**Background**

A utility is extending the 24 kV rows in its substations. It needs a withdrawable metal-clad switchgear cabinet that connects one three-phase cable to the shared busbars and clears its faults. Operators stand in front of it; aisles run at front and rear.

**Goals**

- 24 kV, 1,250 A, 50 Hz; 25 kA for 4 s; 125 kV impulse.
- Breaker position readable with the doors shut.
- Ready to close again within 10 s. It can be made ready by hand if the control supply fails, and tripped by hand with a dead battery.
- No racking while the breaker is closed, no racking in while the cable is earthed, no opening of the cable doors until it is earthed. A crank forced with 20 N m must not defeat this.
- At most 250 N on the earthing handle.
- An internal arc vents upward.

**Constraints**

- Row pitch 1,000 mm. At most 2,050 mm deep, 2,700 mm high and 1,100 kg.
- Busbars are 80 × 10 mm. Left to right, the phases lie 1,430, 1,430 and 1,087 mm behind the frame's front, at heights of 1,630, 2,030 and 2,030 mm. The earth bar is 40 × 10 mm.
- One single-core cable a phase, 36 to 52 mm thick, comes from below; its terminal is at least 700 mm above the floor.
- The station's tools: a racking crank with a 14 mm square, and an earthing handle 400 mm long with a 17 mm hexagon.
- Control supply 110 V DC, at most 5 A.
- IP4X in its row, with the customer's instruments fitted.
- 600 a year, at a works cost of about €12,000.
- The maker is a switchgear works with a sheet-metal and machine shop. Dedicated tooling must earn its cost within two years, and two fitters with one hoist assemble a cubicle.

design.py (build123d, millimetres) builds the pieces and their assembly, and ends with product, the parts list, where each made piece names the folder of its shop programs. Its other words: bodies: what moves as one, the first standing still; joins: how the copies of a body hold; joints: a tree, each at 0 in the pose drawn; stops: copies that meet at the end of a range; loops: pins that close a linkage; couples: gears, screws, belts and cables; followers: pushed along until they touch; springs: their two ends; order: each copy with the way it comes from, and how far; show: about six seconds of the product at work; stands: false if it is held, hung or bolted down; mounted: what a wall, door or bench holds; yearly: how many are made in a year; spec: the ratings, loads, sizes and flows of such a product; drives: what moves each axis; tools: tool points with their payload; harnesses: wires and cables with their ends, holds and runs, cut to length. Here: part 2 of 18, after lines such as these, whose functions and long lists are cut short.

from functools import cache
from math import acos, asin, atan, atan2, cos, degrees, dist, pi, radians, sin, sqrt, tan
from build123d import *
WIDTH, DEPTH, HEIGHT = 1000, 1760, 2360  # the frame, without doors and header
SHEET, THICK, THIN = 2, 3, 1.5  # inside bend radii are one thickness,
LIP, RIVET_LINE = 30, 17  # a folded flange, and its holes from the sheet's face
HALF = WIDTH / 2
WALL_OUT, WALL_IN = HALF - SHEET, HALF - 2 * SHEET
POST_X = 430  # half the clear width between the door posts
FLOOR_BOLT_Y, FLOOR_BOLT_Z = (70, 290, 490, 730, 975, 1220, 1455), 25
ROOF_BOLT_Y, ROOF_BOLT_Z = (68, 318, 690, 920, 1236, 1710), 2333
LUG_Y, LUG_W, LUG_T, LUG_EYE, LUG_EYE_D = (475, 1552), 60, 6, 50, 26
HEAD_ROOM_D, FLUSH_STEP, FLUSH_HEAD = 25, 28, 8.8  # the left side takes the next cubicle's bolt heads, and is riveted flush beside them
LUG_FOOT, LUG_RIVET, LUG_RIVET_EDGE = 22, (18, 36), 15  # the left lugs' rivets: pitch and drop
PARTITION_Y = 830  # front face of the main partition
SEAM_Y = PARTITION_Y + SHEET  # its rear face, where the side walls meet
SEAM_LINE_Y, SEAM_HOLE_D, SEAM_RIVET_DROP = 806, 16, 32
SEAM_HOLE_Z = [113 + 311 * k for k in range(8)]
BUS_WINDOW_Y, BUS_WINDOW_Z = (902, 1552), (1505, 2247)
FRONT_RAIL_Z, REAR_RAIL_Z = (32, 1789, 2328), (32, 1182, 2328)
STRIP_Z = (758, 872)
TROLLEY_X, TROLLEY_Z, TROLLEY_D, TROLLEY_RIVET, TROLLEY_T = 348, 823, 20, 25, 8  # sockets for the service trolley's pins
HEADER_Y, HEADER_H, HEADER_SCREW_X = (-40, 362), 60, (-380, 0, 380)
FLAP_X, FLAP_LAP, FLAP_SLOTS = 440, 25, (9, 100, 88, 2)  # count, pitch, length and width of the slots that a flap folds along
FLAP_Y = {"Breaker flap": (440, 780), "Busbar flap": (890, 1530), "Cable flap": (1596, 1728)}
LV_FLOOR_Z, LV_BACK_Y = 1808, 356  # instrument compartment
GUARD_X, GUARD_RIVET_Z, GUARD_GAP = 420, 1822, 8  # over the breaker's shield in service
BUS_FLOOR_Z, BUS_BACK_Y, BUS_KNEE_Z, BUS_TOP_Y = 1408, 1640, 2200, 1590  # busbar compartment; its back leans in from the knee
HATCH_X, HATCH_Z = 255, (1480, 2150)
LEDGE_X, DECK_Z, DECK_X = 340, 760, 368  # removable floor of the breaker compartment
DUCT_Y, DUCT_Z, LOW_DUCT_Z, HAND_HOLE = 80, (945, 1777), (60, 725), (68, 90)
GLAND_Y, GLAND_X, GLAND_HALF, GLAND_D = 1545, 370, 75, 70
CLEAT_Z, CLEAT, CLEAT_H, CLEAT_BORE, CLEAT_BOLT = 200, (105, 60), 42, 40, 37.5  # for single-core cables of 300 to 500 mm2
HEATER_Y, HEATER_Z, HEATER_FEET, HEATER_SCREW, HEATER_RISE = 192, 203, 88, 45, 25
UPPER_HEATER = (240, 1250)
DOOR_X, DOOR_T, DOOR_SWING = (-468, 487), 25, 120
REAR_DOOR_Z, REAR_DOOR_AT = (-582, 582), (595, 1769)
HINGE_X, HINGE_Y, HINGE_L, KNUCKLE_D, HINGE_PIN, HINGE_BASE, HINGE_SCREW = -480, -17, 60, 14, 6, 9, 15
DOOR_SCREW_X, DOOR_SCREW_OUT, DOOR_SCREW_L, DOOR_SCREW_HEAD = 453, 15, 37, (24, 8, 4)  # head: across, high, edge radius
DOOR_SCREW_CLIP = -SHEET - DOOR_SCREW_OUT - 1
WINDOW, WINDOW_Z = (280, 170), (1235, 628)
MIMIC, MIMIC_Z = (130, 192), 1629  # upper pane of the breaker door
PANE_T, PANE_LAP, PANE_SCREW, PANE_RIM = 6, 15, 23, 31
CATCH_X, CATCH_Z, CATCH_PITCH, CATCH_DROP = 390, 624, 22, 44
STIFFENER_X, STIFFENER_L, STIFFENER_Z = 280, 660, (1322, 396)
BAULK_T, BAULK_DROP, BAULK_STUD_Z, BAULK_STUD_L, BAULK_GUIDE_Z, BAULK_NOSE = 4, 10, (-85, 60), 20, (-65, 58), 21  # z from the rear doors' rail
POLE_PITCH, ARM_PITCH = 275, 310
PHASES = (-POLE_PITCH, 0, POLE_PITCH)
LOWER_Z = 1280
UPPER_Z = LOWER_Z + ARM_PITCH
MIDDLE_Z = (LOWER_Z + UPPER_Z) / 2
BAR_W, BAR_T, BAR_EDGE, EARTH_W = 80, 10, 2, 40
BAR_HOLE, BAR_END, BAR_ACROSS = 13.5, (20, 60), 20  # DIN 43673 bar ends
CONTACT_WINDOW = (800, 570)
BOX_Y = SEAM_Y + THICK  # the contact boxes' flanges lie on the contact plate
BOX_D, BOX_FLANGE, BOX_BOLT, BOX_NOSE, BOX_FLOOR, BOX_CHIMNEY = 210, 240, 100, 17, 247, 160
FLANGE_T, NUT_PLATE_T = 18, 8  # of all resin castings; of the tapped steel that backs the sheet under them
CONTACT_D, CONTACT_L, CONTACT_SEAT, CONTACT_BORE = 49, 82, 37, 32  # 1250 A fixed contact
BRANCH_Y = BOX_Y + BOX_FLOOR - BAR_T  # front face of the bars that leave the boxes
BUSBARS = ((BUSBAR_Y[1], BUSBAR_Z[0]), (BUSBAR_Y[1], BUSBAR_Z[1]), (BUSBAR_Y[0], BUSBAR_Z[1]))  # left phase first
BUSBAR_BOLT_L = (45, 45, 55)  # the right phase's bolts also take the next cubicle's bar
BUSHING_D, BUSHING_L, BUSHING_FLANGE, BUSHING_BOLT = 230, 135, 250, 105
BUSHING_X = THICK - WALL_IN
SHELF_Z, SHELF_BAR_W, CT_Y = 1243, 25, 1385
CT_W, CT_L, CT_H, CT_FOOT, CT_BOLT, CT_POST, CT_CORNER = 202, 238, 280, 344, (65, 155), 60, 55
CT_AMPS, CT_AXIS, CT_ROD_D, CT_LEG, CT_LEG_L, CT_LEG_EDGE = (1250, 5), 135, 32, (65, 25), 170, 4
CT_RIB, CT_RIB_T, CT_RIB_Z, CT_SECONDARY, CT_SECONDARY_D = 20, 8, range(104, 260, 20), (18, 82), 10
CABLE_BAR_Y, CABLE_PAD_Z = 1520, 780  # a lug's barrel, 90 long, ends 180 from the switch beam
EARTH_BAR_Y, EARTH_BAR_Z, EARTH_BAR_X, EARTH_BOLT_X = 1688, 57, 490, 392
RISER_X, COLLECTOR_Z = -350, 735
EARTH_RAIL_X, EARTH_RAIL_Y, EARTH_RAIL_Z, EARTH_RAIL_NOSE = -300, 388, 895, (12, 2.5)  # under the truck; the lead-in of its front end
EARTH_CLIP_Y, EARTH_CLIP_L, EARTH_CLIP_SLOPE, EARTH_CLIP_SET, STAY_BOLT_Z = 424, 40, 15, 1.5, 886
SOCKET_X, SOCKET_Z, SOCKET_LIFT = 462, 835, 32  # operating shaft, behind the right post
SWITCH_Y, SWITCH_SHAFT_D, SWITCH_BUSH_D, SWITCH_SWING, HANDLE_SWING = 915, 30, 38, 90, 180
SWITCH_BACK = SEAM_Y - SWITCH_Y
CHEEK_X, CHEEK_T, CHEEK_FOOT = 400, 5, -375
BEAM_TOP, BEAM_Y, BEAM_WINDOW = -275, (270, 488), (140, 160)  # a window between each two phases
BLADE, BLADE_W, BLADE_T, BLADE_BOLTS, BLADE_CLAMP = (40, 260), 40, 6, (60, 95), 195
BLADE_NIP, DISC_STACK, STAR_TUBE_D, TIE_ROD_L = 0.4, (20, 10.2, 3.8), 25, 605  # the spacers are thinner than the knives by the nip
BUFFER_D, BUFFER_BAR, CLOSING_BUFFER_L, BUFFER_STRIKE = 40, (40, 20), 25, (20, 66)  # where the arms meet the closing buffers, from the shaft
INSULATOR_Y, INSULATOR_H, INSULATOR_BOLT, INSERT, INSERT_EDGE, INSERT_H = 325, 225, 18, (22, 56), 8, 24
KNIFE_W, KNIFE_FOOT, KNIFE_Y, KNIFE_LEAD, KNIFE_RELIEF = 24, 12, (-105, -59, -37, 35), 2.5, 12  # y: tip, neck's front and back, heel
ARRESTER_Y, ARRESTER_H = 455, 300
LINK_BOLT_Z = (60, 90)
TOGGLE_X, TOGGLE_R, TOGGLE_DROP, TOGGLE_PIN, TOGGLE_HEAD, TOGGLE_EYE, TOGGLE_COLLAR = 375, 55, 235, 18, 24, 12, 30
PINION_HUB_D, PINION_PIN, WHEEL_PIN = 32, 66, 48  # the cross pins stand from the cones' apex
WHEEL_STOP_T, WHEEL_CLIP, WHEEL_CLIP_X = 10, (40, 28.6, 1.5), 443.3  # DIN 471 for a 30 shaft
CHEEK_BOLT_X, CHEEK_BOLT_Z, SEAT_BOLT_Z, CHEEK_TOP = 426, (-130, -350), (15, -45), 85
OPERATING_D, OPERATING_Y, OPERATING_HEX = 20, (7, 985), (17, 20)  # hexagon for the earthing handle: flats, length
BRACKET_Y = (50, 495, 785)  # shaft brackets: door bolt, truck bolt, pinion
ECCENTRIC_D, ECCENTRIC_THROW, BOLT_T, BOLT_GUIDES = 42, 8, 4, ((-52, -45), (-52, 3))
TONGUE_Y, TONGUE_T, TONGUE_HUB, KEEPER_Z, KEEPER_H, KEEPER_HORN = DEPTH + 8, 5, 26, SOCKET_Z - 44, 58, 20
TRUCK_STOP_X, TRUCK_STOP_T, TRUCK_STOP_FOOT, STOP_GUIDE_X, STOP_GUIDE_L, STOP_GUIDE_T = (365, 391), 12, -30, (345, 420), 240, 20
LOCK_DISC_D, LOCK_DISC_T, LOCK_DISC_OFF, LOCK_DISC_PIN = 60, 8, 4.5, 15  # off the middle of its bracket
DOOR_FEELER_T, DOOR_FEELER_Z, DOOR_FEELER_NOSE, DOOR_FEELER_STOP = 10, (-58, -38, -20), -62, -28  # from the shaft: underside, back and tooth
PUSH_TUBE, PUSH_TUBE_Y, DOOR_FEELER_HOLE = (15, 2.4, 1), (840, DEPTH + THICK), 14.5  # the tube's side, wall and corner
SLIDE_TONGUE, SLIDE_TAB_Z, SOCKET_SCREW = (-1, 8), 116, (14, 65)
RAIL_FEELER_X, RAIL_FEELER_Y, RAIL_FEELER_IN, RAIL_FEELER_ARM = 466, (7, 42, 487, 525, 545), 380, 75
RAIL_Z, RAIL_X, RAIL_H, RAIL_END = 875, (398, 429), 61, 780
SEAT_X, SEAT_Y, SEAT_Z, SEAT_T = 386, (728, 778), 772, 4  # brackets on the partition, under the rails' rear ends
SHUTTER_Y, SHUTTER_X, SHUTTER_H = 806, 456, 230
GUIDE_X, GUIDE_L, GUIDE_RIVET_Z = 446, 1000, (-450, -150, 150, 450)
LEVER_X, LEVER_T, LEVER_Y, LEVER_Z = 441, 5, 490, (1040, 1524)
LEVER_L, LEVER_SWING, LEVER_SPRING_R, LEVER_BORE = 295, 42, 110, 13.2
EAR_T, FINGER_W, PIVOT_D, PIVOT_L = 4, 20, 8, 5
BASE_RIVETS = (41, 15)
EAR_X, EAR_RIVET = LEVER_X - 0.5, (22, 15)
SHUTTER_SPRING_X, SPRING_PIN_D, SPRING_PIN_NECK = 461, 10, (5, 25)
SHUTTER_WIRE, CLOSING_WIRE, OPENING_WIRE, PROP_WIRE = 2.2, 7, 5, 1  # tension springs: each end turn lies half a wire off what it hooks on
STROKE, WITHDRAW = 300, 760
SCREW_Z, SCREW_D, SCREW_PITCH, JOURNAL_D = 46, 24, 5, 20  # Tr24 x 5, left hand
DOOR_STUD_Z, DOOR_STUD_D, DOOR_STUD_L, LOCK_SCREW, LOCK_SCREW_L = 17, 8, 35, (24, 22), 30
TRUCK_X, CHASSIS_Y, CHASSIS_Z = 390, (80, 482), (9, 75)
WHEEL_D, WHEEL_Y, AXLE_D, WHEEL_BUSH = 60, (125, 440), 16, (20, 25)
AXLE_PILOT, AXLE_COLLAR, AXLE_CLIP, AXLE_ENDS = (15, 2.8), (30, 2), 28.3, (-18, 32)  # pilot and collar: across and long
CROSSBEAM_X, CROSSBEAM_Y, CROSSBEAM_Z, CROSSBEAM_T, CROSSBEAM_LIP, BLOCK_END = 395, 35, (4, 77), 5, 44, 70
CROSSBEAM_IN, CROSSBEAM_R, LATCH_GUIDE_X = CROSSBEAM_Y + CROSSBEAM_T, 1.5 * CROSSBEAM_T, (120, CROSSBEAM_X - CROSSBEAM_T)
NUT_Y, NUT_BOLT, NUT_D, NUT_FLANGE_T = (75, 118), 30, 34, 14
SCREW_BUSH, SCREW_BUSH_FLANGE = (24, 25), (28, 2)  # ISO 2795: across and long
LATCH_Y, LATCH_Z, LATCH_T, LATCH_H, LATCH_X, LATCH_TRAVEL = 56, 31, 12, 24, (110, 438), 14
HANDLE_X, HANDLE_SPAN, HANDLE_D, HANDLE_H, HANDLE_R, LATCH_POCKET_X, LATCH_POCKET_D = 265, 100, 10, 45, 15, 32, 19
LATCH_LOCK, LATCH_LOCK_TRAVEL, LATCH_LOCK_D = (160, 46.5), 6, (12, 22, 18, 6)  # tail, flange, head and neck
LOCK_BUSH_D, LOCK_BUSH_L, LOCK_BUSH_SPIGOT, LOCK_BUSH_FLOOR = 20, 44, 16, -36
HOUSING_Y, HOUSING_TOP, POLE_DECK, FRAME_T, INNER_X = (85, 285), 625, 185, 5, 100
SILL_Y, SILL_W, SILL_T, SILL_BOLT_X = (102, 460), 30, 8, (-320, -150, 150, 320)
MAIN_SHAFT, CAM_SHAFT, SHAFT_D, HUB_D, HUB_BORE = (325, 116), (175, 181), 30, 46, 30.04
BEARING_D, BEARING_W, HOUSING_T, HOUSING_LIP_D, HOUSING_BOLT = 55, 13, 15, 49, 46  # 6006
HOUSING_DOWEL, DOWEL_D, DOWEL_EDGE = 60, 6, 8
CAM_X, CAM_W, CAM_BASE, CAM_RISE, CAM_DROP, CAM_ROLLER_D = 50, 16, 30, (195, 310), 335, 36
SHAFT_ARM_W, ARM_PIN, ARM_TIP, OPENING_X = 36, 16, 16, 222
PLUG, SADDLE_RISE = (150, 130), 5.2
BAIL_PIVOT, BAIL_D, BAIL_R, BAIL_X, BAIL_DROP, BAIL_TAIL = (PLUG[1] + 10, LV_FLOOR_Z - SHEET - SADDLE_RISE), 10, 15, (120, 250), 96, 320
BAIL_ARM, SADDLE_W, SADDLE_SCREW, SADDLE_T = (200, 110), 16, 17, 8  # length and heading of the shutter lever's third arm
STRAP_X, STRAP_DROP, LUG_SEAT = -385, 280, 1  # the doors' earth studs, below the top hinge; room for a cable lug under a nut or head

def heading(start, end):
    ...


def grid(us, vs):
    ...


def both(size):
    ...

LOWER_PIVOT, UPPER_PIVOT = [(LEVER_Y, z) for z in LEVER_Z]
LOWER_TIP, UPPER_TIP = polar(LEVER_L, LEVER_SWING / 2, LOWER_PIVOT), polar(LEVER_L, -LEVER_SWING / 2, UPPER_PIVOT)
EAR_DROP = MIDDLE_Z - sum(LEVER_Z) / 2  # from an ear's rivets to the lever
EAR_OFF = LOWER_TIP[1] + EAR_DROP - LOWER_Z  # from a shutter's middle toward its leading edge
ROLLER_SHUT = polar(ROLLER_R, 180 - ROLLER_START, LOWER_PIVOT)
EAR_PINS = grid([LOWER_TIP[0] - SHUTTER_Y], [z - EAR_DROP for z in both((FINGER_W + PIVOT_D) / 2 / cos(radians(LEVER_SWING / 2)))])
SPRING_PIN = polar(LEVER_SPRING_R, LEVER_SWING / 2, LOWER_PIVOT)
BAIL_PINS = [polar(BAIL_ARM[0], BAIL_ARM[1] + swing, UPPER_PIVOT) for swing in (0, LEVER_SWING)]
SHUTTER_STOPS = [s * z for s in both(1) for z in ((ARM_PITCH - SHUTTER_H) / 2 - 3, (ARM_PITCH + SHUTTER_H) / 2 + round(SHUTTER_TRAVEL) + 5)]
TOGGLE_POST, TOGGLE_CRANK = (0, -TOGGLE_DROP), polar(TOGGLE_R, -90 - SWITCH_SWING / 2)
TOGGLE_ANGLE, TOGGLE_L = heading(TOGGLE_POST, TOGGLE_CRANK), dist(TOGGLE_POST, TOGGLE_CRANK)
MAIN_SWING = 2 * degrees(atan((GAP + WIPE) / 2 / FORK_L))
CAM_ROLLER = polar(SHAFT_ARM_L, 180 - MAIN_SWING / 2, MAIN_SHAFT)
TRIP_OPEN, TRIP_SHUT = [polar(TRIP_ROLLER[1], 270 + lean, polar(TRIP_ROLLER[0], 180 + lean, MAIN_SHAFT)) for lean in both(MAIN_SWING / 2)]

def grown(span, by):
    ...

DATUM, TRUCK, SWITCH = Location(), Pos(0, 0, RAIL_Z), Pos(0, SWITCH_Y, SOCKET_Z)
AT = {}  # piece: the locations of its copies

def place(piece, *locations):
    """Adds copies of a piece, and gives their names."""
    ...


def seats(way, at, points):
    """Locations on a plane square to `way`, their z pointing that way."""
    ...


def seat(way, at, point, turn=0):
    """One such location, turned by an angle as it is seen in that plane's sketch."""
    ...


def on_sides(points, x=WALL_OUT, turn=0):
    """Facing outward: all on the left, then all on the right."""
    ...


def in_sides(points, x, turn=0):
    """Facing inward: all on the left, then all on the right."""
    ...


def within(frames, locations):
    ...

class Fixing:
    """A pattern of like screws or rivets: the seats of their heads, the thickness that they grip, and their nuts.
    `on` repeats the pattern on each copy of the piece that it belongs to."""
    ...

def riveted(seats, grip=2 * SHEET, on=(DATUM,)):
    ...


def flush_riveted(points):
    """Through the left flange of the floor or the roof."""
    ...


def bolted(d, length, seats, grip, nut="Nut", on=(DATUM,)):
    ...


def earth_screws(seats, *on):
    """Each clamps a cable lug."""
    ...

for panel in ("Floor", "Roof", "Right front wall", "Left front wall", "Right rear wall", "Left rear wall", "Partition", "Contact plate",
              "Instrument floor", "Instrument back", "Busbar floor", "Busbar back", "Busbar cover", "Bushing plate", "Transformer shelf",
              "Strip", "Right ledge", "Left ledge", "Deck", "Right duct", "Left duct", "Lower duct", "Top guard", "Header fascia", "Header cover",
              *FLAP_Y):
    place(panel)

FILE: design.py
CROSS_RAIL_AT = [Pos(0, 0, z) for z in FRONT_RAIL_Z] + [Pos(0, DEPTH, z) * Rot(180, 0, 0) for z in REAR_RAIL_Z]
CROSS_RAILS = place("Cross rail", *CROSS_RAIL_AT)
for piece, x in zip(("Left lug", "Lug"), both(WALL_IN - LUG_T / 2)):
    place(piece, *[Pos(x, y, ROOF_BOLT_Z) for y in LUG_Y])
TROLLEY_AT = seats("+y", SHEET, grid(both(TROLLEY_X), [TROLLEY_Z]))
place("Trolley socket", *TROLLEY_AT)
place("Trolley cap", *seats("-y", 0, grid(both(TROLLEY_X), [TROLLEY_Z])))
GLAND_AT = [Pos(0, GLAND_Y, SHEET) * Rot(0, 0, turn) for turn in (0, 180)]
GLAND_STUDS, GLAND_EDGE = grid((-306, -102, 102, 306), [GLAND_HALF + 14]), GLAND_HALF + 28
place("Gland plate", *GLAND_AT)
place("Clinch stud", *within(GLAND_AT, seats("+z", -SHEET, GLAND_STUDS)))
GLAND_NUTS = place("Nut M6", *[at * stud_at for at, foot in zip(GLAND_AT, (0, SHEET)) for stud_at in seats("+z", THICK + foot, GLAND_STUDS)])
place("Cable support", GLAND_AT[1])
CLEAT_AT = seats("-y", 0, grid(PHASES, [CLEAT_Z]))
place("Cleat half", *within(AT["Cable support"], within(CLEAT_AT, [Rot(180, 0, 0), DATUM])))
CLEAT_BOLTS = bolted(10, 120, within(CLEAT_AT, seats("+z", CLEAT_H, grid(both(CLEAT_BOLT), [0]))), 2 * CLEAT_H + SHEET, on=AT["Cable support"])
place("Cable cone", *[Pos(x, GLAND_Y, SHEET) for x in PHASES])
HEATER_AT = [seat("-x", WALL_IN, (HEATER_Y, HEATER_Z)), seat("+x", -WALL_IN, UPPER_HEATER)]
place("Heater bracket", *HEATER_AT)
place("Heater", *within(HEATER_AT, [Pos(0, 0, HEATER_RISE)]))

FLANGE_LINE_X = WALL_OUT - RIVET_LINE  # on the rear walls' front flanges
SPREAD_X = (-360, -120, 120, 360)  # rivets along a flange that crosses the cubicle
FLOOR_BOLTS = bolted(10, 20, seats("+x", HALF, grid(FLOOR_BOLT_Y, [FLOOR_BOLT_Z])), 2 * SHEET)
ROOF_BOLTS = bolted(10, 20, seats("+x", HALF, grid(ROOF_BOLT_Y, [ROOF_BOLT_Z])), SHEET, "Rivet nut")
LUG_BOLTS = bolted(10, 25, seats("+x", HALF, grid(LUG_Y, [ROOF_BOLT_Z])), 2 * SHEET + LUG_T)
FLOOR_RIVETS = flush_riveted([(y + FLUSH_STEP, FLOOR_BOLT_Z) for y in (*FLOOR_BOLT_Y, EARTH_BAR_Y - 3 * FLUSH_STEP)])
ROOF_RIVETS = flush_riveted([(y - FLUSH_STEP, ROOF_BOLT_Z) for y in ROOF_BOLT_Y])
LUG_RIVETS = riveted(seats("-x", -LUG_T / 2 - SHEET, grid((0, *both(LUG_RIVET[0])), [-LUG_RIVET[1]])), SHEET + LUG_T, AT["Left lug"])
SEAM_RIVETS = riveted(on_sides([(SEAM_LINE_Y, z - SEAM_RIVET_DROP) for z in SEAM_HOLE_Z]))
REAR_WALL_RIVETS = riveted(seats("-y", PARTITION_Y, grid(both(FLANGE_LINE_X), (180, 480, 640, 2060, 2200))))
FRONT_RAIL_RIVETS = riveted(in_sides([(RIVET_LINE, 0)], POST_X - SHEET), on=CROSS_RAIL_AT[:3])
REAR_RAIL_RIVETS = riveted(FRONT_RAIL_RIVETS.seats, on=CROSS_RAIL_AT[3:])
STRIP_RIVETS = riveted(in_sides(grid([RIVET_LINE], grown(STRIP_Z, -25)), POST_X - SHEET))
TROLLEY_SCREWS = Fixing("Pan screw", 4, 10, seats("-z", -SHEET, grid(both(TROLLEY_RIVET), [0])), SHEET, on=TROLLEY_AT)
CONTACT_PLATE_RIVETS = riveted(seats("-y", PARTITION_Y, grid(both(CONTACT_WINDOW[0] / 2 + 14), (LOWER_Z, UPPER_Z))
                                     + grid(SPREAD_X, [MIDDLE_Z + z for z in both(CONTACT_WINDOW[1] / 2 + 14)])), SHEET + THICK)
LV_BACK_RIVETS = riveted(on_sides(grid([LV_BACK_Y + RIVET_LINE], (2060, 2280))))
LV_FLOOR_RIVETS = riveted(on_sides(grid((73, 331), [LV_FLOOR_Z - RIVET_LINE]))
                          + seats("+y", LV_BACK_Y + SHEET, grid(SPREAD_X, [LV_FLOOR_Z - RIVET_LINE])))
BUS_FLOOR_RIVETS = riveted(on_sides(grid((900, 1525), [BUS_FLOOR_Z + RIVET_LINE])))
GUARD_RIVETS = riveted(seats("+y", LV_BACK_Y + 2 * SHEET, grid(SPREAD_X, [GUARD_RIVET_Z])))
BUS_FRONT_RIVETS = riveted(seats("-y", SEAM_Y, grid(SPREAD_X, [BUS_FLOOR_Z + RIVET_LINE])), SHEET + THICK)
BUS_BACK_RIVETS = riveted(on_sides(grid([BUS_BACK_Y + RIVET_LINE], (1860, 2160)))
                          + seats("+y", BUS_BACK_Y + SHEET, grid(SPREAD_X, [BUS_FLOOR_Z + RIVET_LINE])))
HATCH_SCREWS = bolted(6, 16, seats("+y", BUS_BACK_Y + 2 * SHEET, grid(both(HATCH_X + 15), (HATCH_Z[0], sum(HATCH_Z) / 2, HATCH_Z[1]))
                                   + [(0, HATCH_Z[1] + 15)]), SHEET, "Rivet nut")
BUSHING_PLATE_RIVETS = riveted(seats("-x", -WALL_OUT, grid(grown(BUS_WINDOW_Y, 15), (*BUS_WINDOW_Z, sum(BUS_WINDOW_Z) / 2))), SHEET + THICK)
SHELF_RIVETS = riveted(on_sides([(CT_Y + y, SHELF_Z + 19) for y in (-130, 43, 130)]), SHEET + THICK)
LEDGE_RIVETS = riveted(on_sides(grid((108, 355, 602), [DECK_Z - RIVET_LINE])))
DECK_SCREWS = bolted(6, 16, seats("-z", DECK_Z - SHEET, grid(both((LEDGE_X + DECK_X) / 2), (180, 680))), SHEET, "Rivet nut")
DUCT_RIVETS = riveted(on_sides(grid([DUCT_Y + RIVET_LINE], (982, 1007, 1635, 1660))))
LOW_DUCT_RIVETS = riveted(seats("-x", -WALL_OUT, grid([DUCT_Y + RIVET_LINE], grown(LOW_DUCT_Z, -100))))
HEATER_RIVETS = riveted(seats("-z", -SHEET, grid(both(HEATER_FEET), [0])), on=HEATER_AT)
HEATER_SCREWS = Fixing("Pan screw", 5, 8, seats("+z", HEATER_RISE + 4, grid(both(HEATER_SCREW), [0])), 4, on=HEATER_AT)
FASCIA_SCREWS = Fixing("Pan screw", 5, 8, seats("+z", HEIGHT + SHEET, grid(HEADER_SCREW_X, [45])), SHEET)
HEADER_FOOT_SCREWS = Fixing("Pan screw", 5, 8, seats("+z", HEIGHT + SHEET, grid(HEADER_SCREW_X, [HEADER_Y[1] + RIVET_LINE])), SHEET)
HEADER_TOP_SCREWS = Fixing("Pan screw", 5, 8, seats("+z", HEIGHT + HEADER_H, grid(HEADER_SCREW_X, [0])), SHEET)
FLAP_BOLTS = bolted(6, 16, seats("+z", HEIGHT + THIN, grid(SPREAD_X, [front - 13 for front, _ in FLAP_Y.values()])), THIN, "Rivet nut")
FLAP_SHEAR_SCREWS = Fixing("Nylon screw", 5, 8, seats("+z", HEIGHT + THIN, grid(both(FLAP_X + 13), [rear - 15 for _, rear in FLAP_Y.values()])), THIN)


# ---------------------------------------------------------------- doors
class Door:
    """A door with its hinges, captive screws, gasket, stiffeners and panes."""

    def __init__(self, piece, frame, hinge_z, screw_z, stiffener_z=None, panes=()):
        self.frame, self.screw_z = frame, screw_z
        self.leaf, self.gasket = place(piece, frame)[0], place(f"{piece} gasket", frame)[0]
        self.hinges = [frame * Pos(HINGE_X, HINGE_Y, z) for z in hinge_z]
        self.bases, self.wings = place("Hinge base", *self.hinges), place("Hinge wing", *self.hinges)
        self.pins = place("Hinge pin", *within(self.hinges, [Pos(0, 0, -HINGE_L / 2)]))
        heights = [z + step for z in hinge_z for step in both(HINGE_SCREW)]
        self.post_screws = bolted(6, 10, seats("+y", SHEET, grid([HINGE_X], heights)), SHEET, None, [frame])
        self.wing_screws = Fixing("Pan screw", 5, 6, seats("+x", DOOR_X[0] + SHEET, grid([HINGE_Y + 2], heights)), SHEET, on=[frame])
        self.screw_at = within([frame], seats("-y", -DOOR_T, grid([DOOR_SCREW_X], screw_z)))
        self.screws = place("Door screw", *self.screw_at)
        self.clips = place("E-clip 7", *within(self.screw_at, [Pos(0, 0, DOOR_SCREW_CLIP)]))
        self.nut_at = within(self.screw_at, [Pos(0, 0, -DOOR_T)])
        self.nuts = place("Rivet nut M8", *self.nut_at)
        self.welded, self.panes, self.frames, self.frame_screws = [], [], [], []
        if stiffener_z is not None:
            self.welded += place("Door stiffener", *[frame * Pos(x, SHEET - DOOR_T, stiffener_z) for x in both(STIFFENER_X)])
        for kind, size, z in panes:
            inside = seat("+y", SHEET - DOOR_T, (0, z))
            self.panes += place(f"{kind} pane", inside)
            self.frames += place(f"{kind} frame", inside * Pos(0, 0, PANE_T))
            self.welded += place(f"{kind} surround", inside)
            self.frame_screws += place("Pan screw M5x6", *within([inside], seats("+z", PANE_T + SHEET, pane_screws(size))))
        stud_at = frame * seat("+y", SHEET - DOOR_T, (STRAP_X, hinge_z[-1] - STRAP_DROP))
        self.earth_stud, self.earth_nut = place("Earth stud", stud_at), place("Nut M6", stud_at * Pos(0, 0, 2 * LUG_SEAT))
        self.earth_screw = earth_screws(seats("+x", -POST_X, [(RIVET_LINE, hinge_z[-1] - STRAP_DROP)]), frame)
        self.welded += self.earth_stud


def pane_screws(size):
    return grid(both(size[0] / 3), both(size[1] / 2 + PANE_SCREW)) + grid(both(size[0] / 2 + PANE_SCREW), [0])


REAR_FRAMES = [Pos(0, DEPTH, z) * Rot(180, 0, 0) for z in REAR_DOOR_AT]
DOORS = {
    "instrument door": Door("Instrument door", DATUM, (1868, 2278), (1861, 2275)),
    "breaker door": Door("Breaker door", DATUM, (928, 1320, 1712), (925, 1315, 1705), STIFFENER_Z[0],
                         [("Window", WINDOW, WINDOW_Z[0]), ("Mimic", MIMIC, MIMIC_Z)]),
    "cable door": Door("Cable door", DATUM, (80, 398, 716), (106, 395, 684), STIFFENER_Z[1], [("Window", WINDOW, WINDOW_Z[1])]),
    "lower rear door": Door("Lower rear door", REAR_FRAMES[0], (-500, 0, 500), (-450, 0, 450), 0),
    "upper rear door": Door("Upper rear door", REAR_FRAMES[1], (-500, 0, 500), (-450, 0, 450), 0),
}
DOORS["lower rear door"].welded += place("Rear door lap", Pos(0, DEPTH + DOOR_T, REAR_RAIL_Z[1]))
place("Rear door keeper", Pos(DOOR_X[1], DEPTH + THICK, KEEPER_Z))
KEEPER_SCREWS = Fixing("Pan screw", 5, 8, seats("+x", THICK, grid([12], both(14))), THICK, on=AT["Rear door keeper"])
BAULK_AT = Pos(POST_X - PIVOT_L / 2, DEPTH, REAR_RAIL_Z[1])
place("Door baulk", BAULK_AT)
BAULK_GUIDES = grid([-RIVET_LINE], BAULK_GUIDE_Z)
BAULK_SEATS = within([BAULK_AT], seats("-x", PIVOT_L / 2, BAULK_GUIDES))
BAULK_NUTS, BAULK_PIVOTS = place("Rivet nut M6", *BAULK_SEATS), place("Pivot screw", *BAULK_SEATS)
for name, z in zip(("lower rear door", "upper rear door"), BAULK_STUD_Z):
    DOORS[name].welded += place("Rear door stud", BAULK_AT * seat("-y", DOOR_T - SHEET, (0, z)))
place("Crank port", seat("-y", -DOOR_T, (0, RAIL_Z + SCREW_Z)))
place("Crank port nut", seat("+y", SHEET - DOOR_T, (0, RAIL_Z + SCREW_Z)))
place("Port cap", *AT["Crank port"])
DOORS["breaker door"].welded += place("Door stud", seat("+y", SHEET - DOOR_T, (0, RAIL_Z + DOOR_STUD_Z)))
place("Catch plate", Pos(CATCH_X, -DOOR_T, CATCH_Z))
place("Door catch", Pos(CATCH_X, SHEET - DOOR_T, CATCH_Z))
CATCH_HOLES = grid([0], (-CATCH_PITCH, 0, CATCH_PITCH))
CATCH_SCREWS = Fixing("Pan screw", 5, 8, seats("-y", -SHEET, CATCH_HOLES), 2 * SHEET, on=AT["Catch plate"])

# ---------------------------------------------------------------- fixed main circuit
PHASE_AT = [Pos(x, 0, 0) for x in PHASES]
BOX_AT = [seat("+y", BOX_Y, (x, z), turn) for z, turn in ((UPPER_Z, 0), (LOWER_Z, 180)) for x in PHASES]
place("Contact box", *BOX_AT)
place("Box insert", *within(BOX_AT, [Pos(0, 0, BOX_FLOOR)]))
place("Fixed contact", *within(BOX_AT, seats("-z", BOX_FLOOR - BAR_T, [(0, 0)])))
BOX_BOLTS = bolted(10, 35, seats("-z", -THICK, grid(both(BOX_BOLT), both(BOX_BOLT))), THICK + FLANGE_T, on=BOX_AT)
CONTACT_SCREWS = Fixing("Joint screw", 16, 70, seats("-z", BOX_FLOOR - BAR_T - CONTACT_SEAT, [(0, 0)]), CONTACT_SEAT + BAR_T, on=BOX_AT)
SIDES = ("Left", "Middle", "Right")
BRANCHES = [place(f"{side} branch", Pos(x, BRANCH_Y, UPPER_Z))[0] for side, x in zip(SIDES, PHASES)]
MAIN_BARS = [place(f"{side} busbar", Pos(0, y, z) * Rot(0, 90, 0))[0] for side, (y, z) in zip(SIDES, BUSBARS)]
BUSBAR_BOLTS = [Fixing("Joint bolt", 12, length, seats("-y", -1.5 * BAR_T, grid(both(BAR_ACROSS), both(BAR_ACROSS))), 2 * BAR_T, "Joint nut",
                       on=[Pos(x, y, z)]) for x, (y, z), length in zip(PHASES, BUSBARS, BUSBAR_BOLT_L)]
BUSHING_AT = seats("+x", BUSHING_X, BUSBARS)
place("Bushing", *BUSHING_AT)
BUSHING_HOLES = grid(both(BUSHING_BOLT), both(BUSHING_BOLT))
place("Bushing insert", *within(BUSHING_AT, seats("+z", 0, BUSHING_HOLES)))
BUSHING_BOLTS = bolted(10, 16, seats("-z", -THICK, BUSHING_HOLES), THICK, None, BUSHING_AT)
CT_AT = seats("-z", SHELF_Z, grid(PHASES, [CT_Y]))  # hung head down
place("Transformer body", *CT_AT)
for piece in ("Transformer rod", "Transformer core", "Transformer winding"):
    place(piece, *within(CT_AT, [seat("+y", 0, (0, CT_AXIS))]))
place("Transformer terminal", *within(CT_AT, [Pos(0, y, CT_H) for y in both(CT_POST)]))
SECONDARY_SEATS = seats("+y", CT_RIB - CT_L / 2, grid(both(CT_SECONDARY[0]), [CT_SECONDARY[1]]))
place("Secondary terminal", *within(CT_AT, SECONDARY_SEATS))
CT_BOLTS = bolted(10, 35, seats("+z", FLANGE_T, grid(both(CT_BOLT[0]), both(CT_BOLT[1]))), FLANGE_T + THICK, None, CT_AT)
place("Shelf bar", *[Pos(0, CT_Y + y, SHELF_Z + THICK) for y in both(CT_BOLT[1])])
CT_TERMINAL_BOLTS = Fixing("Joint bolt", 12, 35, seats("+z", CT_H + BAR_T, grid(both(BAR_ACROSS), both(CT_POST))), BAR_T, on=CT_AT)
place("Dropper", *[Pos(x, BRANCH_Y, LOWER_Z) for x in PHASES])
place("Cable bar", *[Pos(x, CABLE_BAR_Y, CABLE_PAD_Z) for x in PHASES])
place("Earth bar", Pos(0, EARTH_BAR_Y, EARTH_BAR_Z))
for piece, x in zip(("Left earth bracket", "Earth bar bracket"), both(WALL_IN)):
    place(piece, Pos(x, EARTH_BAR_Y, EARTH_BAR_Z) * Rot(0, 0, 180 * (x > 0)))
place("Earth riser", Pos(RISER_X, SEAM_Y + BAR_T, EARTH_BAR_Z + BAR_T))
place("Earth collector", Pos(0, SEAM_Y, COLLECTOR_Z))
EARTH_BRACKET_BOLTS = bolted(10, 20, seats("+x", HALF, [(EARTH_BAR_Y, FLOOR_BOLT_Z)]), 2 * SHEET + THICK)
EARTH_BRACKET_RIVETS = riveted(seats("-x", -WALL_OUT, [(EARTH_BAR_Y + y, FLOOR_BOLT_Z) for y in both(FLUSH_STEP)]), SHEET + THICK)
EARTH_BAR_BOLTS = bolted(10, 25, seats("+z", EARTH_BAR_Z + BAR_T, grid(both(EARTH_BOLT_X), [EARTH_BAR_Y])), BAR_T + THICK)
RISER_FOOT_BOLT = bolted(10, 35, seats("+z", EARTH_BAR_Z + 2 * BAR_T, [(RISER_X, EARTH_BAR_Y)]), 2 * BAR_T)
RISER_HEAD_BOLTS = bolted(10, 35, seats("-y", PARTITION_Y, grid([RISER_X], (COLLECTOR_Z, EARTH_RAIL_Z))), 2 * BAR_T + SHEET)
COLLECTOR_BOLTS = bolted(10, 25, seats("-y", PARTITION_Y, grid(PHASES, [COLLECTOR_Z])), BAR_T + SHEET)
place("Earth rail", Pos(EARTH_RAIL_X, SEAM_Y, EARTH_RAIL_Z) * Rot(0, -90, 0))
place("Rail stay")
STAY_RIVETS = riveted(seats("-z", DECK_Z - SHEET, [(-422, EARTH_CLIP_Y + y) for y in both(13)]), SHEET + THICK)
STAY_BOLT = bolted(8, 12, seats("-x", EARTH_RAIL_X - BAR_T / 2 - THICK, [(EARTH_CLIP_Y, STAY_BOLT_Z)]), THICK, None)

# ---------------------------------------------------------------- earthing switch
SWITCH_PHASES = within([SWITCH], PHASE_AT)
for piece in ("Right switch cheek", "Left switch cheek", "Switch beam"):
    place(piece, SWITCH)
place("Switch shaft", SWITCH * seat("+x", 0, (0, 0), SWITCH_SWING / 2))
place("Switch bush", *within([SWITCH], in_sides([(0, 0)], CHEEK_X)))
place("Blade hub", *SWITCH_PHASES)
place("Blade", *within(SWITCH_PHASES, [Pos(x, 0, 0) for x in both((BAR_T + BLADE_T) / 2)]))
place("Blade spacer", *within(SWITCH_PHASES, [seat("+x", -BAR_T / 2, (0, -BLADE_CLAMP))]))
BLADE_FACE, BLADE_HOLES = BAR_T / 2 + BLADE_T, [(0, -r) for r in (*BLADE_BOLTS, BLADE_CLAMP)]
BLADE_SCREWS = bolted(10, 35, seats("+x", BLADE_FACE, BLADE_HOLES[:1]), 2 * BLADE_FACE, on=SWITCH_PHASES)
place("Star tube", *within(SWITCH_PHASES[:2], [seat("+x", BLADE_FACE, BLADE_HOLES[1])]))
place("Tie rod", SWITCH * seat("+x", -TIE_ROD_L / 2, BLADE_HOLES[1]))
TIE_ROD_NUTS = place("Nut M10", *within([SWITCH], on_sides(BLADE_HOLES[1:2], POLE_PITCH + BLADE_FACE)))
place("Disc spring stack", *within(SWITCH_PHASES, [seat("+x", BLADE_FACE, BLADE_HOLES[2])]))
CLAMP_BOLTS = bolted(10, 40, seats("+x", BLADE_FACE + DISC_STACK[2], BLADE_HOLES[2:]), 2 * BLADE_FACE + DISC_STACK[2], "Lock nut", SWITCH_PHASES)
BUFFERS, BUFFER_L = grid(both(POLE_PITCH / 2), [SOCKET_Z - BLADE_BOLTS[1] - COLLECTOR_Z]), -SWITCH_BACK - BAR_T - STAR_TUBE_D / 2
place("Buffer", *within(AT["Earth collector"], seats("+y", BAR_T, BUFFERS)))
CRANK_FACE = TOGGLE_X - TOGGLE_EYE / 2 - 0.5
BUFFER_BAR_AT = (BUFFER_STRIKE[0] - CLOSING_BUFFER_L - BUFFER_BAR[0] / 2, BUFFER_STRIKE[1])
place("Buffer arm", *[SWITCH * Pos(x, 0, 0) for x, _ in BUFFERS])
place("Buffer bar", SWITCH * Pos(0, *BUFFER_BAR_AT))
place("Closing buffer", *within(AT["Buffer bar"], seats("+y", BUFFER_BAR[0] / 2, [(x, 0) for x, _ in BUFFERS])))
BUFFER_BAR_BOLTS = bolted(8, 20, on_sides(grid(both(BUFFER_BAR[0] / 4), [0]), CHEEK_X + CHEEK_T), CHEEK_T, None, AT["Buffer bar"])
TOGGLE_CLIP, TOGGLE_PIN_L = CHEEK_X - CRANK_FACE, TOGGLE_EYE + 10
place("Toggle crank", *within([SWITCH], in_sides([(0, 0)], CRANK_FACE, -90 - SWITCH_SWING / 2)))
place("Switch spacer", *within([SWITCH], on_sides([(0, 0)], CRANK_FACE)))
place("Toggle pin", *within([SWITCH], on_sides([TOGGLE_CRANK], CRANK_FACE)))
place("Toggle post", *within([SWITCH], in_sides([TOGGLE_POST], CHEEK_X)))
TOGGLE_NUTS = place("Nut M12", *within([SWITCH], on_sides([TOGGLE_POST], CHEEK_X + CHEEK_T)))
TOGGLE_CLIPS = place("E-clip 12", *within([SWITCH], in_sides([TOGGLE_POST], CRANK_FACE)))
TOGGLE_AT = [SWITCH * Pos(x, *TOGGLE_POST) * Rot(TOGGLE_ANGLE - 90, 0, 0) for x in both(TOGGLE_X)]  # z points to the crank pin
place("Toggle sleeve", *TOGGLE_AT)
place("Toggle spring", *within(TOGGLE_AT, [Pos(0, 0, TOGGLE_COLLAR)]))
place("Toggle rod", *within(TOGGLE_AT, [Pos(0, 0, TOGGLE_L) * Rot(180, 0, 0)]))
CHEEK_BOLTS = bolted(10, 20, seats("-y", SWITCH_BACK - SHEET, grid(both(CHEEK_BOLT_X), CHEEK_BOLT_Z)), SHEET + CHEEK_T, on=[SWITCH])
SEAT_BOLTS = bolted(10, 25, seats("-y", SWITCH_BACK - SHEET - SEAT_T, grid(both(CHEEK_BOLT_X), SEAT_BOLT_Z)), SEAT_T + SHEET + CHEEK_T, on=[SWITCH])
BEAM_BOLTS = bolted(10, 20, on_sides(grid(grown(BEAM_Y, -35), [BEAM_TOP - 32]), CHEEK_X + CHEEK_T), CHEEK_T + THICK, on=[SWITCH])
INSULATOR_AT = within(SWITCH_PHASES, [Pos(0, INSULATOR_Y, BEAM_TOP)])
INSULATOR_HOLES = grid([0], both(INSULATOR_BOLT))
place("Post insulator", *INSULATOR_AT)
place("Insulator insert", *within(INSULATOR_AT, [DATUM, Pos(0, 0, INSULATOR_H) * Rot(180, 0, 0)]))
place("Earthing link", *within(INSULATOR_AT, [Pos(0, 0, INSULATOR_H)]))
place("Knife contact", *within(INSULATOR_AT, [Pos(0, 0, INSULATOR_H + BAR_T)]))
place("Surge arrester", *within(SWITCH_PHASES, [Pos(0, ARRESTER_Y, BEAM_TOP)]))
FOOT_BOLTS = bolted(10, 20, seats("-z", BEAM_TOP - THICK, grid(PHASES, (INSULATOR_Y - INSULATOR_BOLT, INSULATOR_Y + INSULATOR_BOLT, ARRESTER_Y))),
                    THICK, None, [SWITCH])
KNIFE_BOLTS = bolted(10, 40, seats("+z", INSULATOR_H + BAR_T + KNIFE_FOOT, INSULATOR_HOLES), BAR_T + KNIFE_FOOT, None, INSULATOR_AT)
ARRESTER_BOLTS = bolted(10, 25, seats("+z", BEAM_TOP + ARRESTER_H + BAR_T, [(0, ARRESTER_Y)]), BAR_T, None, SWITCH_PHASES)
LINK_BOLTS = bolted(10, 35, seats("+y", CABLE_BAR_Y + BAR_T - SWITCH_Y, grid([0], LINK_BOLT_Z)), 2 * BAR_T, on=SWITCH_PHASES)

# ---------------------------------------------------------------- operating shaft and interlocks
SOCKET = (SOCKET_X, SOCKET_Z)
place("Operating shaft", seat("+y", OPERATING_Y[0], SOCKET))
place("Bevel pinion", seat("-y", SWITCH_Y, SOCKET))
place("Bevel wheel", SWITCH * seat("-x", SOCKET_X, (0, 0), SWITCH_SWING / 2))
place("Wheel stop", SWITCH * seat("+x", CHEEK_X + CHEEK_T, (0, 0), -90))

place("Wheel circlip", SWITCH * seat("+x", WHEEL_CLIP_X, (0, 0)))
place("Pinion bush", seat("+y", PARTITION_Y, SOCKET))
place("Shaft coupling", seat("+y", OPERATING_Y[1], SOCKET))
place("Lock rod", seat("+y", OPERATING_Y[1], SOCKET))
place("Lock tongue", seat("+y", TONGUE_Y, SOCKET))
BRACKET_AT = [Pos(SOCKET_X, y, SOCKET_Z) for y in BRACKET_Y]
place("Shaft bracket", *BRACKET_AT)
place("Door bolt", BRACKET_AT[0] * Pos(0, -0.5, 0))
place("Truck bolt", BRACKET_AT[1] * Pos(0, -0.5, 0))
place("Eccentric", *[seat("-y", y - 0.2, SOCKET) for y in BRACKET_Y[:2]])
place("Bolt guide")
TRUCK_STOP_Y = BRACKET_Y[1] - 0.5 - BOLT_T - TRUCK_STOP_T / 2
place("Truck stop", Pos(0, TRUCK_STOP_Y, SOCKET_Z))
place("Stop guide", Pos(0, TRUCK_STOP_Y, RAIL_Z - THICK))
DOOR_FEELER_AT = [at * Pos(0, BOLT_T / 2, 0) * Rot(0, 0, turn) for at, turn in zip(BRACKET_AT[::2], (0, 180))]  # front, rear
DOOR_FEELER_AXIS = (SOCKET_X, SOCKET_Z + DOOR_FEELER_NOSE)
place("Door feeler", *DOOR_FEELER_AT)
place("Lock disc", *within(DOOR_FEELER_AT, [seat("+y", LOCK_DISC_OFF, (0, 0), 180)]))
FEELER_SPRINGS = place("Prop spring", *within(DOOR_FEELER_AT, [seat("+y", (BOLT_T + PROP_WIRE) / 2, (0, DOOR_FEELER_Z[0] - 5))]))
place("Push tube", seat("+y", PUSH_TUBE_Y[0], DOOR_FEELER_AXIS))
BEARER_TOP = RAIL_Z + THICK
place("Rail feeler", Pos(RAIL_FEELER_X, 0, BEARER_TOP + SADDLE_RISE))
FEELER_SADDLE_AT = [seat("+z", BEARER_TOP, (RAIL_FEELER_X, y), 90) for y in grown(RAIL_FEELER_Y[1:3], 1 - BAIL_R - SADDLE_W / 2)]
FEELER_SADDLES = place("Saddle", *FEELER_SADDLE_AT)
FEELER_SADDLE_SCREWS = Fixing("Pan screw", 5, 12, seats("+z", SADDLE_T, grid([0], both(SADDLE_SCREW))), SADDLE_T, on=FEELER_SADDLE_AT)
place("Socket block", Pos(SOCKET_X, SHEET, SOCKET_Z))
place("Socket slide", Pos(SOCKET_X, SHEET + 0.2, SOCKET_Z))
ECCENTRIC_PIN, COUPLING_PIN, TONGUE_PIN = 12, 11, 9
SHAFT_PIN_Y = (*[y - 0.2 - ECCENTRIC_PIN for y in BRACKET_Y[:2]], *[(at * Pos(0, 0, LOCK_DISC_PIN)).position.Y for at in AT["Lock disc"]],
               SWITCH_Y - PINION_PIN, OPERATING_Y[1] - COUPLING_PIN)
SHAFT_PINS = place("Cross pin 8x30", *[Pos(SOCKET_X, y, SOCKET_Z) for y in SHAFT_PIN_Y])
ROD_PIN_Y = (OPERATING_Y[1] + COUPLING_PIN, TONGUE_Y + TONGUE_PIN)
ROD_PINS = place("Cross pin 4x28", *[Pos(SOCKET_X, y, SOCKET_Z) for y in ROD_PIN_Y])
WHEEL_CROSS_PIN = place("Drive pin", SWITCH * Pos(SOCKET_X - WHEEL_PIN, 0, 0) * Rot(SWITCH_SWING / 2, 0, 0))
BRACKET_RIVETS = riveted(seats("-z", DECK_Z - SHEET - SOCKET_Z, grid((-50, 12), [23])), SHEET + BOLT_T, BRACKET_AT)
BOLT_PIVOTS = place("Pivot screw", *within(BRACKET_AT[:2], seats("-y", 0, BOLT_GUIDES)))
BOLT_GUIDE_RIVETS = riveted(seats("+x", WALL_OUT, [(51, 672), (147, 672), (99, 712)]), SHEET + THICK)
SOCKET_SCREWS = Fixing("Pan screw", 5, 12, seats("-y", -SHEET, grid(SOCKET_SCREW[:1], both(SOCKET_SCREW[1]))), SHEET, on=AT["Socket block"])

# ---------------------------------------------------------------- rails and shutters
for piece in ("Right bearer", "Left bearer", "Right rail", "Left rail", "Right rail seat", "Left rail seat"):
    place(piece)
BEARER_RIVETS = riveted(on_sides(grid((238, 493, 748), [RAIL_Z - RIVET_LINE])), SHEET + THICK)
RAIL_RIVETS = riveted(in_sides(grid((90, 300, 510, 720), [RAIL_Z + WHEEL_D / 2]), RAIL_X[1] - THICK), 2 * THICK)
GUIDE_AT = [Pos(side * GUIDE_X, PARTITION_Y, MIDDLE_Z) * Rot(0, turn, 0) for side, turn in ((-1, 180), (1, 0))]
place("Shutter guide", *GUIDE_AT)
GUIDE_RIVETS = riveted(seats("-y", -5, grid([FLANGE_LINE_X - GUIDE_X], GUIDE_RIVET_Z)), 5 + 2 * SHEET, GUIDE_AT)
place("Stop pin", *within(GUIDE_AT, seats("+y", -LIP, grid([6], SHUTTER_STOPS))))
SHUTTER_AT = [Pos(0, SHUTTER_Y, LOWER_Z), Pos(0, SHUTTER_Y, UPPER_Z) * Rot(0, 180, 0)]
place("Shutter", *SHUTTER_AT)
for piece, way, side in (("Left shutter ear", "-x", -1), ("Right shutter ear", "+x", 1)):
    place(piece, *[Pos(side * EAR_X, SHUTTER_Y, z + EAR_DROP) for _, z in (LOWER_TIP, UPPER_TIP)])
    place("Ear pin", *within(AT[piece], seats(way, -side * EAR_T, EAR_PINS)))
EAR_SEATS = seats("+y", SHEET, grid(both(EAR_X - EAR_RIVET[0]), [EAR_OFF + z for z in both(EAR_RIVET[1])]))
EAR_RIVETS = [riveted(EAR_SEATS, SHEET + EAR_T, [at]) for at in SHUTTER_AT]
LEVER_BASE_AT = in_sides([LOWER_PIVOT, UPPER_PIVOT], WALL_IN)
place("Lever base", *LEVER_BASE_AT)
place("Lever post", *within(LEVER_BASE_AT, [Pos(0, 0, THICK)]))
LEVER_BASE_RIVETS = riveted(seats("-z", -SHEET, grid(both(BASE_RIVETS[0]), both(BASE_RIVETS[1]))), SHEET + THICK, LEVER_BASE_AT)
place("Lever screw", *in_sides([LOWER_PIVOT, UPPER_PIVOT], LEVER_X + LEVER_T + 0.5))
LEVER_AT = [seat(way, x, pivot, sign * LEVER_SWING / 2) for x in both(LEVER_X + LEVER_T / 2)
            for way, pivot, sign in (("+x", LOWER_PIVOT, 1), ("-x", UPPER_PIVOT, -1))]
LEVERS = place("Shutter lever", *LEVER_AT[:-1]) + place("Three-arm lever", LEVER_AT[-1])
ROLLERS = [ROLLER_SHUT, (ROLLER_SHUT[0], sum(LEVER_Z) - ROLLER_SHUT[1])]
ROLLER_SEAT = (32.5, 47.5)  # the roller's journal, from the lever
place("Roller pin", *in_sides(ROLLERS, LEVER_X))
place("Shutter roller", *in_sides(ROLLERS, LEVER_X - ROLLER_SEAT[0] - 0.5))
ROLLER_CLIPS = place("E-clip 9", *in_sides(ROLLERS, LEVER_X - ROLLER_SEAT[1]))
SPRING_PINS = place("Spring pin", *on_sides([SPRING_PIN], LEVER_X + LEVER_T), seat("+x", LEVER_X + LEVER_T, BAIL_PINS[0]))
PINS_OF = dict(zip(LEVERS, (SPRING_PINS[:1], [], SPRING_PINS[1:2], SPRING_PINS[2:])))
place("Shutter spring", *[Pos(x, *SPRING_PIN) * Rot(heading(SPRING_PIN, UPPER_PIVOT) - 90, 0, 0) * Pos(0, 0, (SPRING_PIN_D + SHUTTER_WIRE) / 2)
                          for x in both(SHUTTER_SPRING_X)])


# ---------------------------------------------------------------- truck: racking beam and chassis
def aboard(piece, *locations):
    return place(piece, *within([TRUCK], locations or [DATUM]))


SCREW_AXIS, COLLAR_Y = (0, SCREW_Z), CROSSBEAM_Y - 6.2
for piece in ("Racking beam", "Screw block", "Chassis", "Breaker shell", "Breaker cover", "Operating panel", "Breaker shield", "Motor bracket", "Coil shelf"):
    aboard(piece)
BLOCK_BOLTS = bolted(8, 16, seats("-y", CROSSBEAM_Y, grid(both(28), [SCREW_Z + 8])), CROSSBEAM_T, None, [TRUCK])
aboard("Latch guide", *[Pos(side * (x + CROSSBEAM_T / 2), 0, 0) for side, x in grid(both(1), LATCH_GUIDE_X)])
aboard("Screw bush", seat("+y", BLOCK_END - SCREW_BUSH_FLANGE[1], SCREW_AXIS))
aboard("Lead screw", seat("+y", 0, SCREW_AXIS))
aboard("Screw collar", seat("+y", COLLAR_Y, SCREW_AXIS))
COLLAR_CROSS_PIN = aboard("Cross pin 4x28", Pos(0, COLLAR_Y, SCREW_Z))
SCREW_LOCK_Y, SCREW_LOCK_GUIDES = SHEET - DOOR_T + DOOR_STUD_L, grid(both(LOCK_SCREW[0]), [LOCK_SCREW[1]])
SCREW_LOCK_TRAVEL, LOCK_SPRING_L = SCREW_LOCK_Y - CROSSBEAM_Y + LOCK_SCREW_L, CROSSBEAM_Y - SCREW_LOCK_Y - FRAME_T
aboard("Screw lock", Pos(0, SCREW_LOCK_Y, 0))
for piece in ("Lock screw", "Lock spring"):
    aboard(piece, *seats("-y", CROSSBEAM_Y, SCREW_LOCK_GUIDES))
aboard("Stop washer", seat("+y", NUT_Y[1] + STROKE, SCREW_AXIS))
STOP_BOLT = bolted(10, 20, seats("+y", NUT_Y[1] + STROKE + 5, [SCREW_AXIS]), 5, None, [TRUCK])
aboard("Lead nut", seat("+y", CHASSIS_Y[0] + THICK, SCREW_AXIS))
NUT_BOLTS = bolted(8, 16, seats("-y", CHASSIS_Y[0], grid(both(NUT_BOLT), [SCREW_Z])), THICK, None, [TRUCK])
LATCH_AT = [TRUCK * Pos(x, LATCH_Y, LATCH_Z) for x in both(HANDLE_X)]
place("Beam latch", *[at * Rot(0, 0, turn) for at, turn in zip(LATCH_AT, (180, 0))])
place("Latch handle", *within(LATCH_AT, [seat("-y", -LATCH_T / 2, (0, 0))]))
HANDLE_SCREWS = Fixing("Pan screw", 5, 20, seats("+y", LATCH_T / 2, grid(both(HANDLE_SPAN / 2), [0])), LATCH_T, on=LATCH_AT)
aboard("Latch spring", *on_sides([(LATCH_Y, LATCH_Z)], LATCH_POCKET_X))
LATCH_LOCK_AT = within([TRUCK], seats("+y", CROSSBEAM_Y, grid(both(LATCH_LOCK[0]), LATCH_LOCK[1:])))
for piece in ("Lock bush", "Latch lock"):
    place(piece, *LATCH_LOCK_AT)
LATCH_LOCK_SPRINGS = place("Lock spring", *within(LATCH_LOCK_AT, [Pos(0, 0, LOCK_BUSH_FLOOR)]))
AXLES = grid(WHEEL_Y, [WHEEL_D / 2])
aboard("Wheel axle", *on_sides(AXLES, TRUCK_X))
for piece in ("Wheel", "Wheel bush"):
    aboard(piece, *on_sides(AXLES, TRUCK_X + AXLE_COLLAR[1] + 0.5))
AXLE_CLIPS = aboard("E-clip 12", *on_sides(AXLES, TRUCK_X + AXLE_CLIP))
AXLE_NUTS = aboard("Nut M12", *in_sides(AXLES, TRUCK_X - THICK))
EARTH_CLIP_AT, EARTH_CLIP_HOLES = Pos(EARTH_RAIL_X, EARTH_CLIP_Y, CHASSIS_Z[1] - THICK), grid([0], both(EARTH_CLIP_L / 4))
aboard("Earth clip", EARTH_CLIP_AT)
EARTH_CLIP_BOLTS = bolted(6, 16, within([EARTH_CLIP_AT], seats("+z", THICK, EARTH_CLIP_HOLES)), THICK + SHEET, on=[TRUCK])

# ---------------------------------------------------------------- truck: breaker frame and spring drive
OUTER_X, HOUSING_BACK = TRUCK_X - FRAME_T, HOUSING_Y[1] - THICK
aboard("Outer cheek", *[Pos(x, 0, 0) for x in both(OUTER_X + FRAME_T / 2)])
aboard("Inner cheek", *[Pos(x, 0, 0) for x in both(INNER_X + FRAME_T / 2)])
aboard("Breaker sill", *[Pos(0, y, CHASSIS_Z[1]) for y in SILL_Y])
SILL_BOLTS = bolted(8, 12, seats("-z", CHASSIS_Z[1] - THICK, grid(SILL_BOLT_X, SILL_Y)), THICK, None, [TRUCK])
RAMP_T, RAMP_H, RAMP_HOLES, COVER_HOLES = 10, 32, grid((135, 260), [203]), grid([HOUSING_Y[0] + 10], (260, 570))
RAMP_FLIP = sum(LEVER_Z) - 2 * RAIL_Z  # the upper ramps are the lower ones turned over
RAMP_TAPS = RAMP_HOLES + [(y, RAMP_FLIP - z) for y, z in RAMP_HOLES]
aboard("Ramp", *[Pos(x, 0, z) * Rot(0, turn, 0) for x in both(TRUCK_X + RAMP_T / 2) for z, turn in ((0, 0), (RAMP_FLIP, 180))])
RAMP_BOLTS = bolted(8, 16, on_sides(RAMP_TAPS, TRUCK_X + RAMP_T), RAMP_T, None, [TRUCK])
COVER_SCREWS = Fixing("Pan screw", 5, 8, on_sides(COVER_HOLES, TRUCK_X + THIN), THIN, on=[TRUCK])
SHIELD_BOLTS = bolted(6, 10, seats("+z", HOUSING_TOP + SHEET, grid((-300, 0, 300), [HOUSING_Y[1] - 22])), SHEET, None, [TRUCK])
HOUSING_AT = within([TRUCK], on_sides([MAIN_SHAFT], INNER_X + FRAME_T) + in_sides([MAIN_SHAFT], OUTER_X) + on_sides([CAM_SHAFT], INNER_X + FRAME_T))
HOUSINGS, OUTER_RINGS, INNER_RINGS = [place(f"Bearing {part}", *HOUSING_AT[:-1]) + place(f"Freewheel {part}", HOUSING_AT[-1])
                                      for part in ("housing", "outer ring", "inner ring")]  # the cam shaft's right bearing is its backstop
HOUSING_BOLTS = bolted(8, 20, seats("+z", HOUSING_T, grid(both(HOUSING_BOLT), [0])), HOUSING_T, None, HOUSING_AT)
place("Housing dowel", *within(HOUSING_AT, seats("+z", -FRAME_T, grid(both(HOUSING_DOWEL), [0]))))
SHAFT_ARM_X, FORK_TURN = both(OPENING_X), -MAIN_SWING / 2
BEARING_SEATS = ((INNER_X + FRAME_T, INNER_X + FRAME_T + BEARING_W), (OUTER_X - BEARING_W, OUTER_X - 0.5))
aboard("Main shaft", seat("+x", 0, MAIN_SHAFT, FORK_TURN))
aboard("Pole fork", *[seat("+x", x, MAIN_SHAFT, FORK_TURN) for x in PHASES])
aboard("Shaft arm", *[seat("+x", x, MAIN_SHAFT, FORK_TURN + 180) for x in SHAFT_ARM_X])
aboard("Cam arm", seat("+x", CAM_X, MAIN_SHAFT, FORK_TURN + 180))
aboard("Trip roller", seat("+x", CAM_X + SHAFT_ARM_W / 2, TRIP_OPEN))
MAIN_PINS = aboard("Cross pin 10x45", *[Pos(x, *MAIN_SHAFT) * Rot(FORK_TURN, 0, 0) for x in (*PHASES, *SHAFT_ARM_X)])
ARM_PINS = aboard("Arm pin", *[seat("+x", x - SHAFT_ARM_W / 2, CAM_ROLLER) for x in both(OPENING_X)])
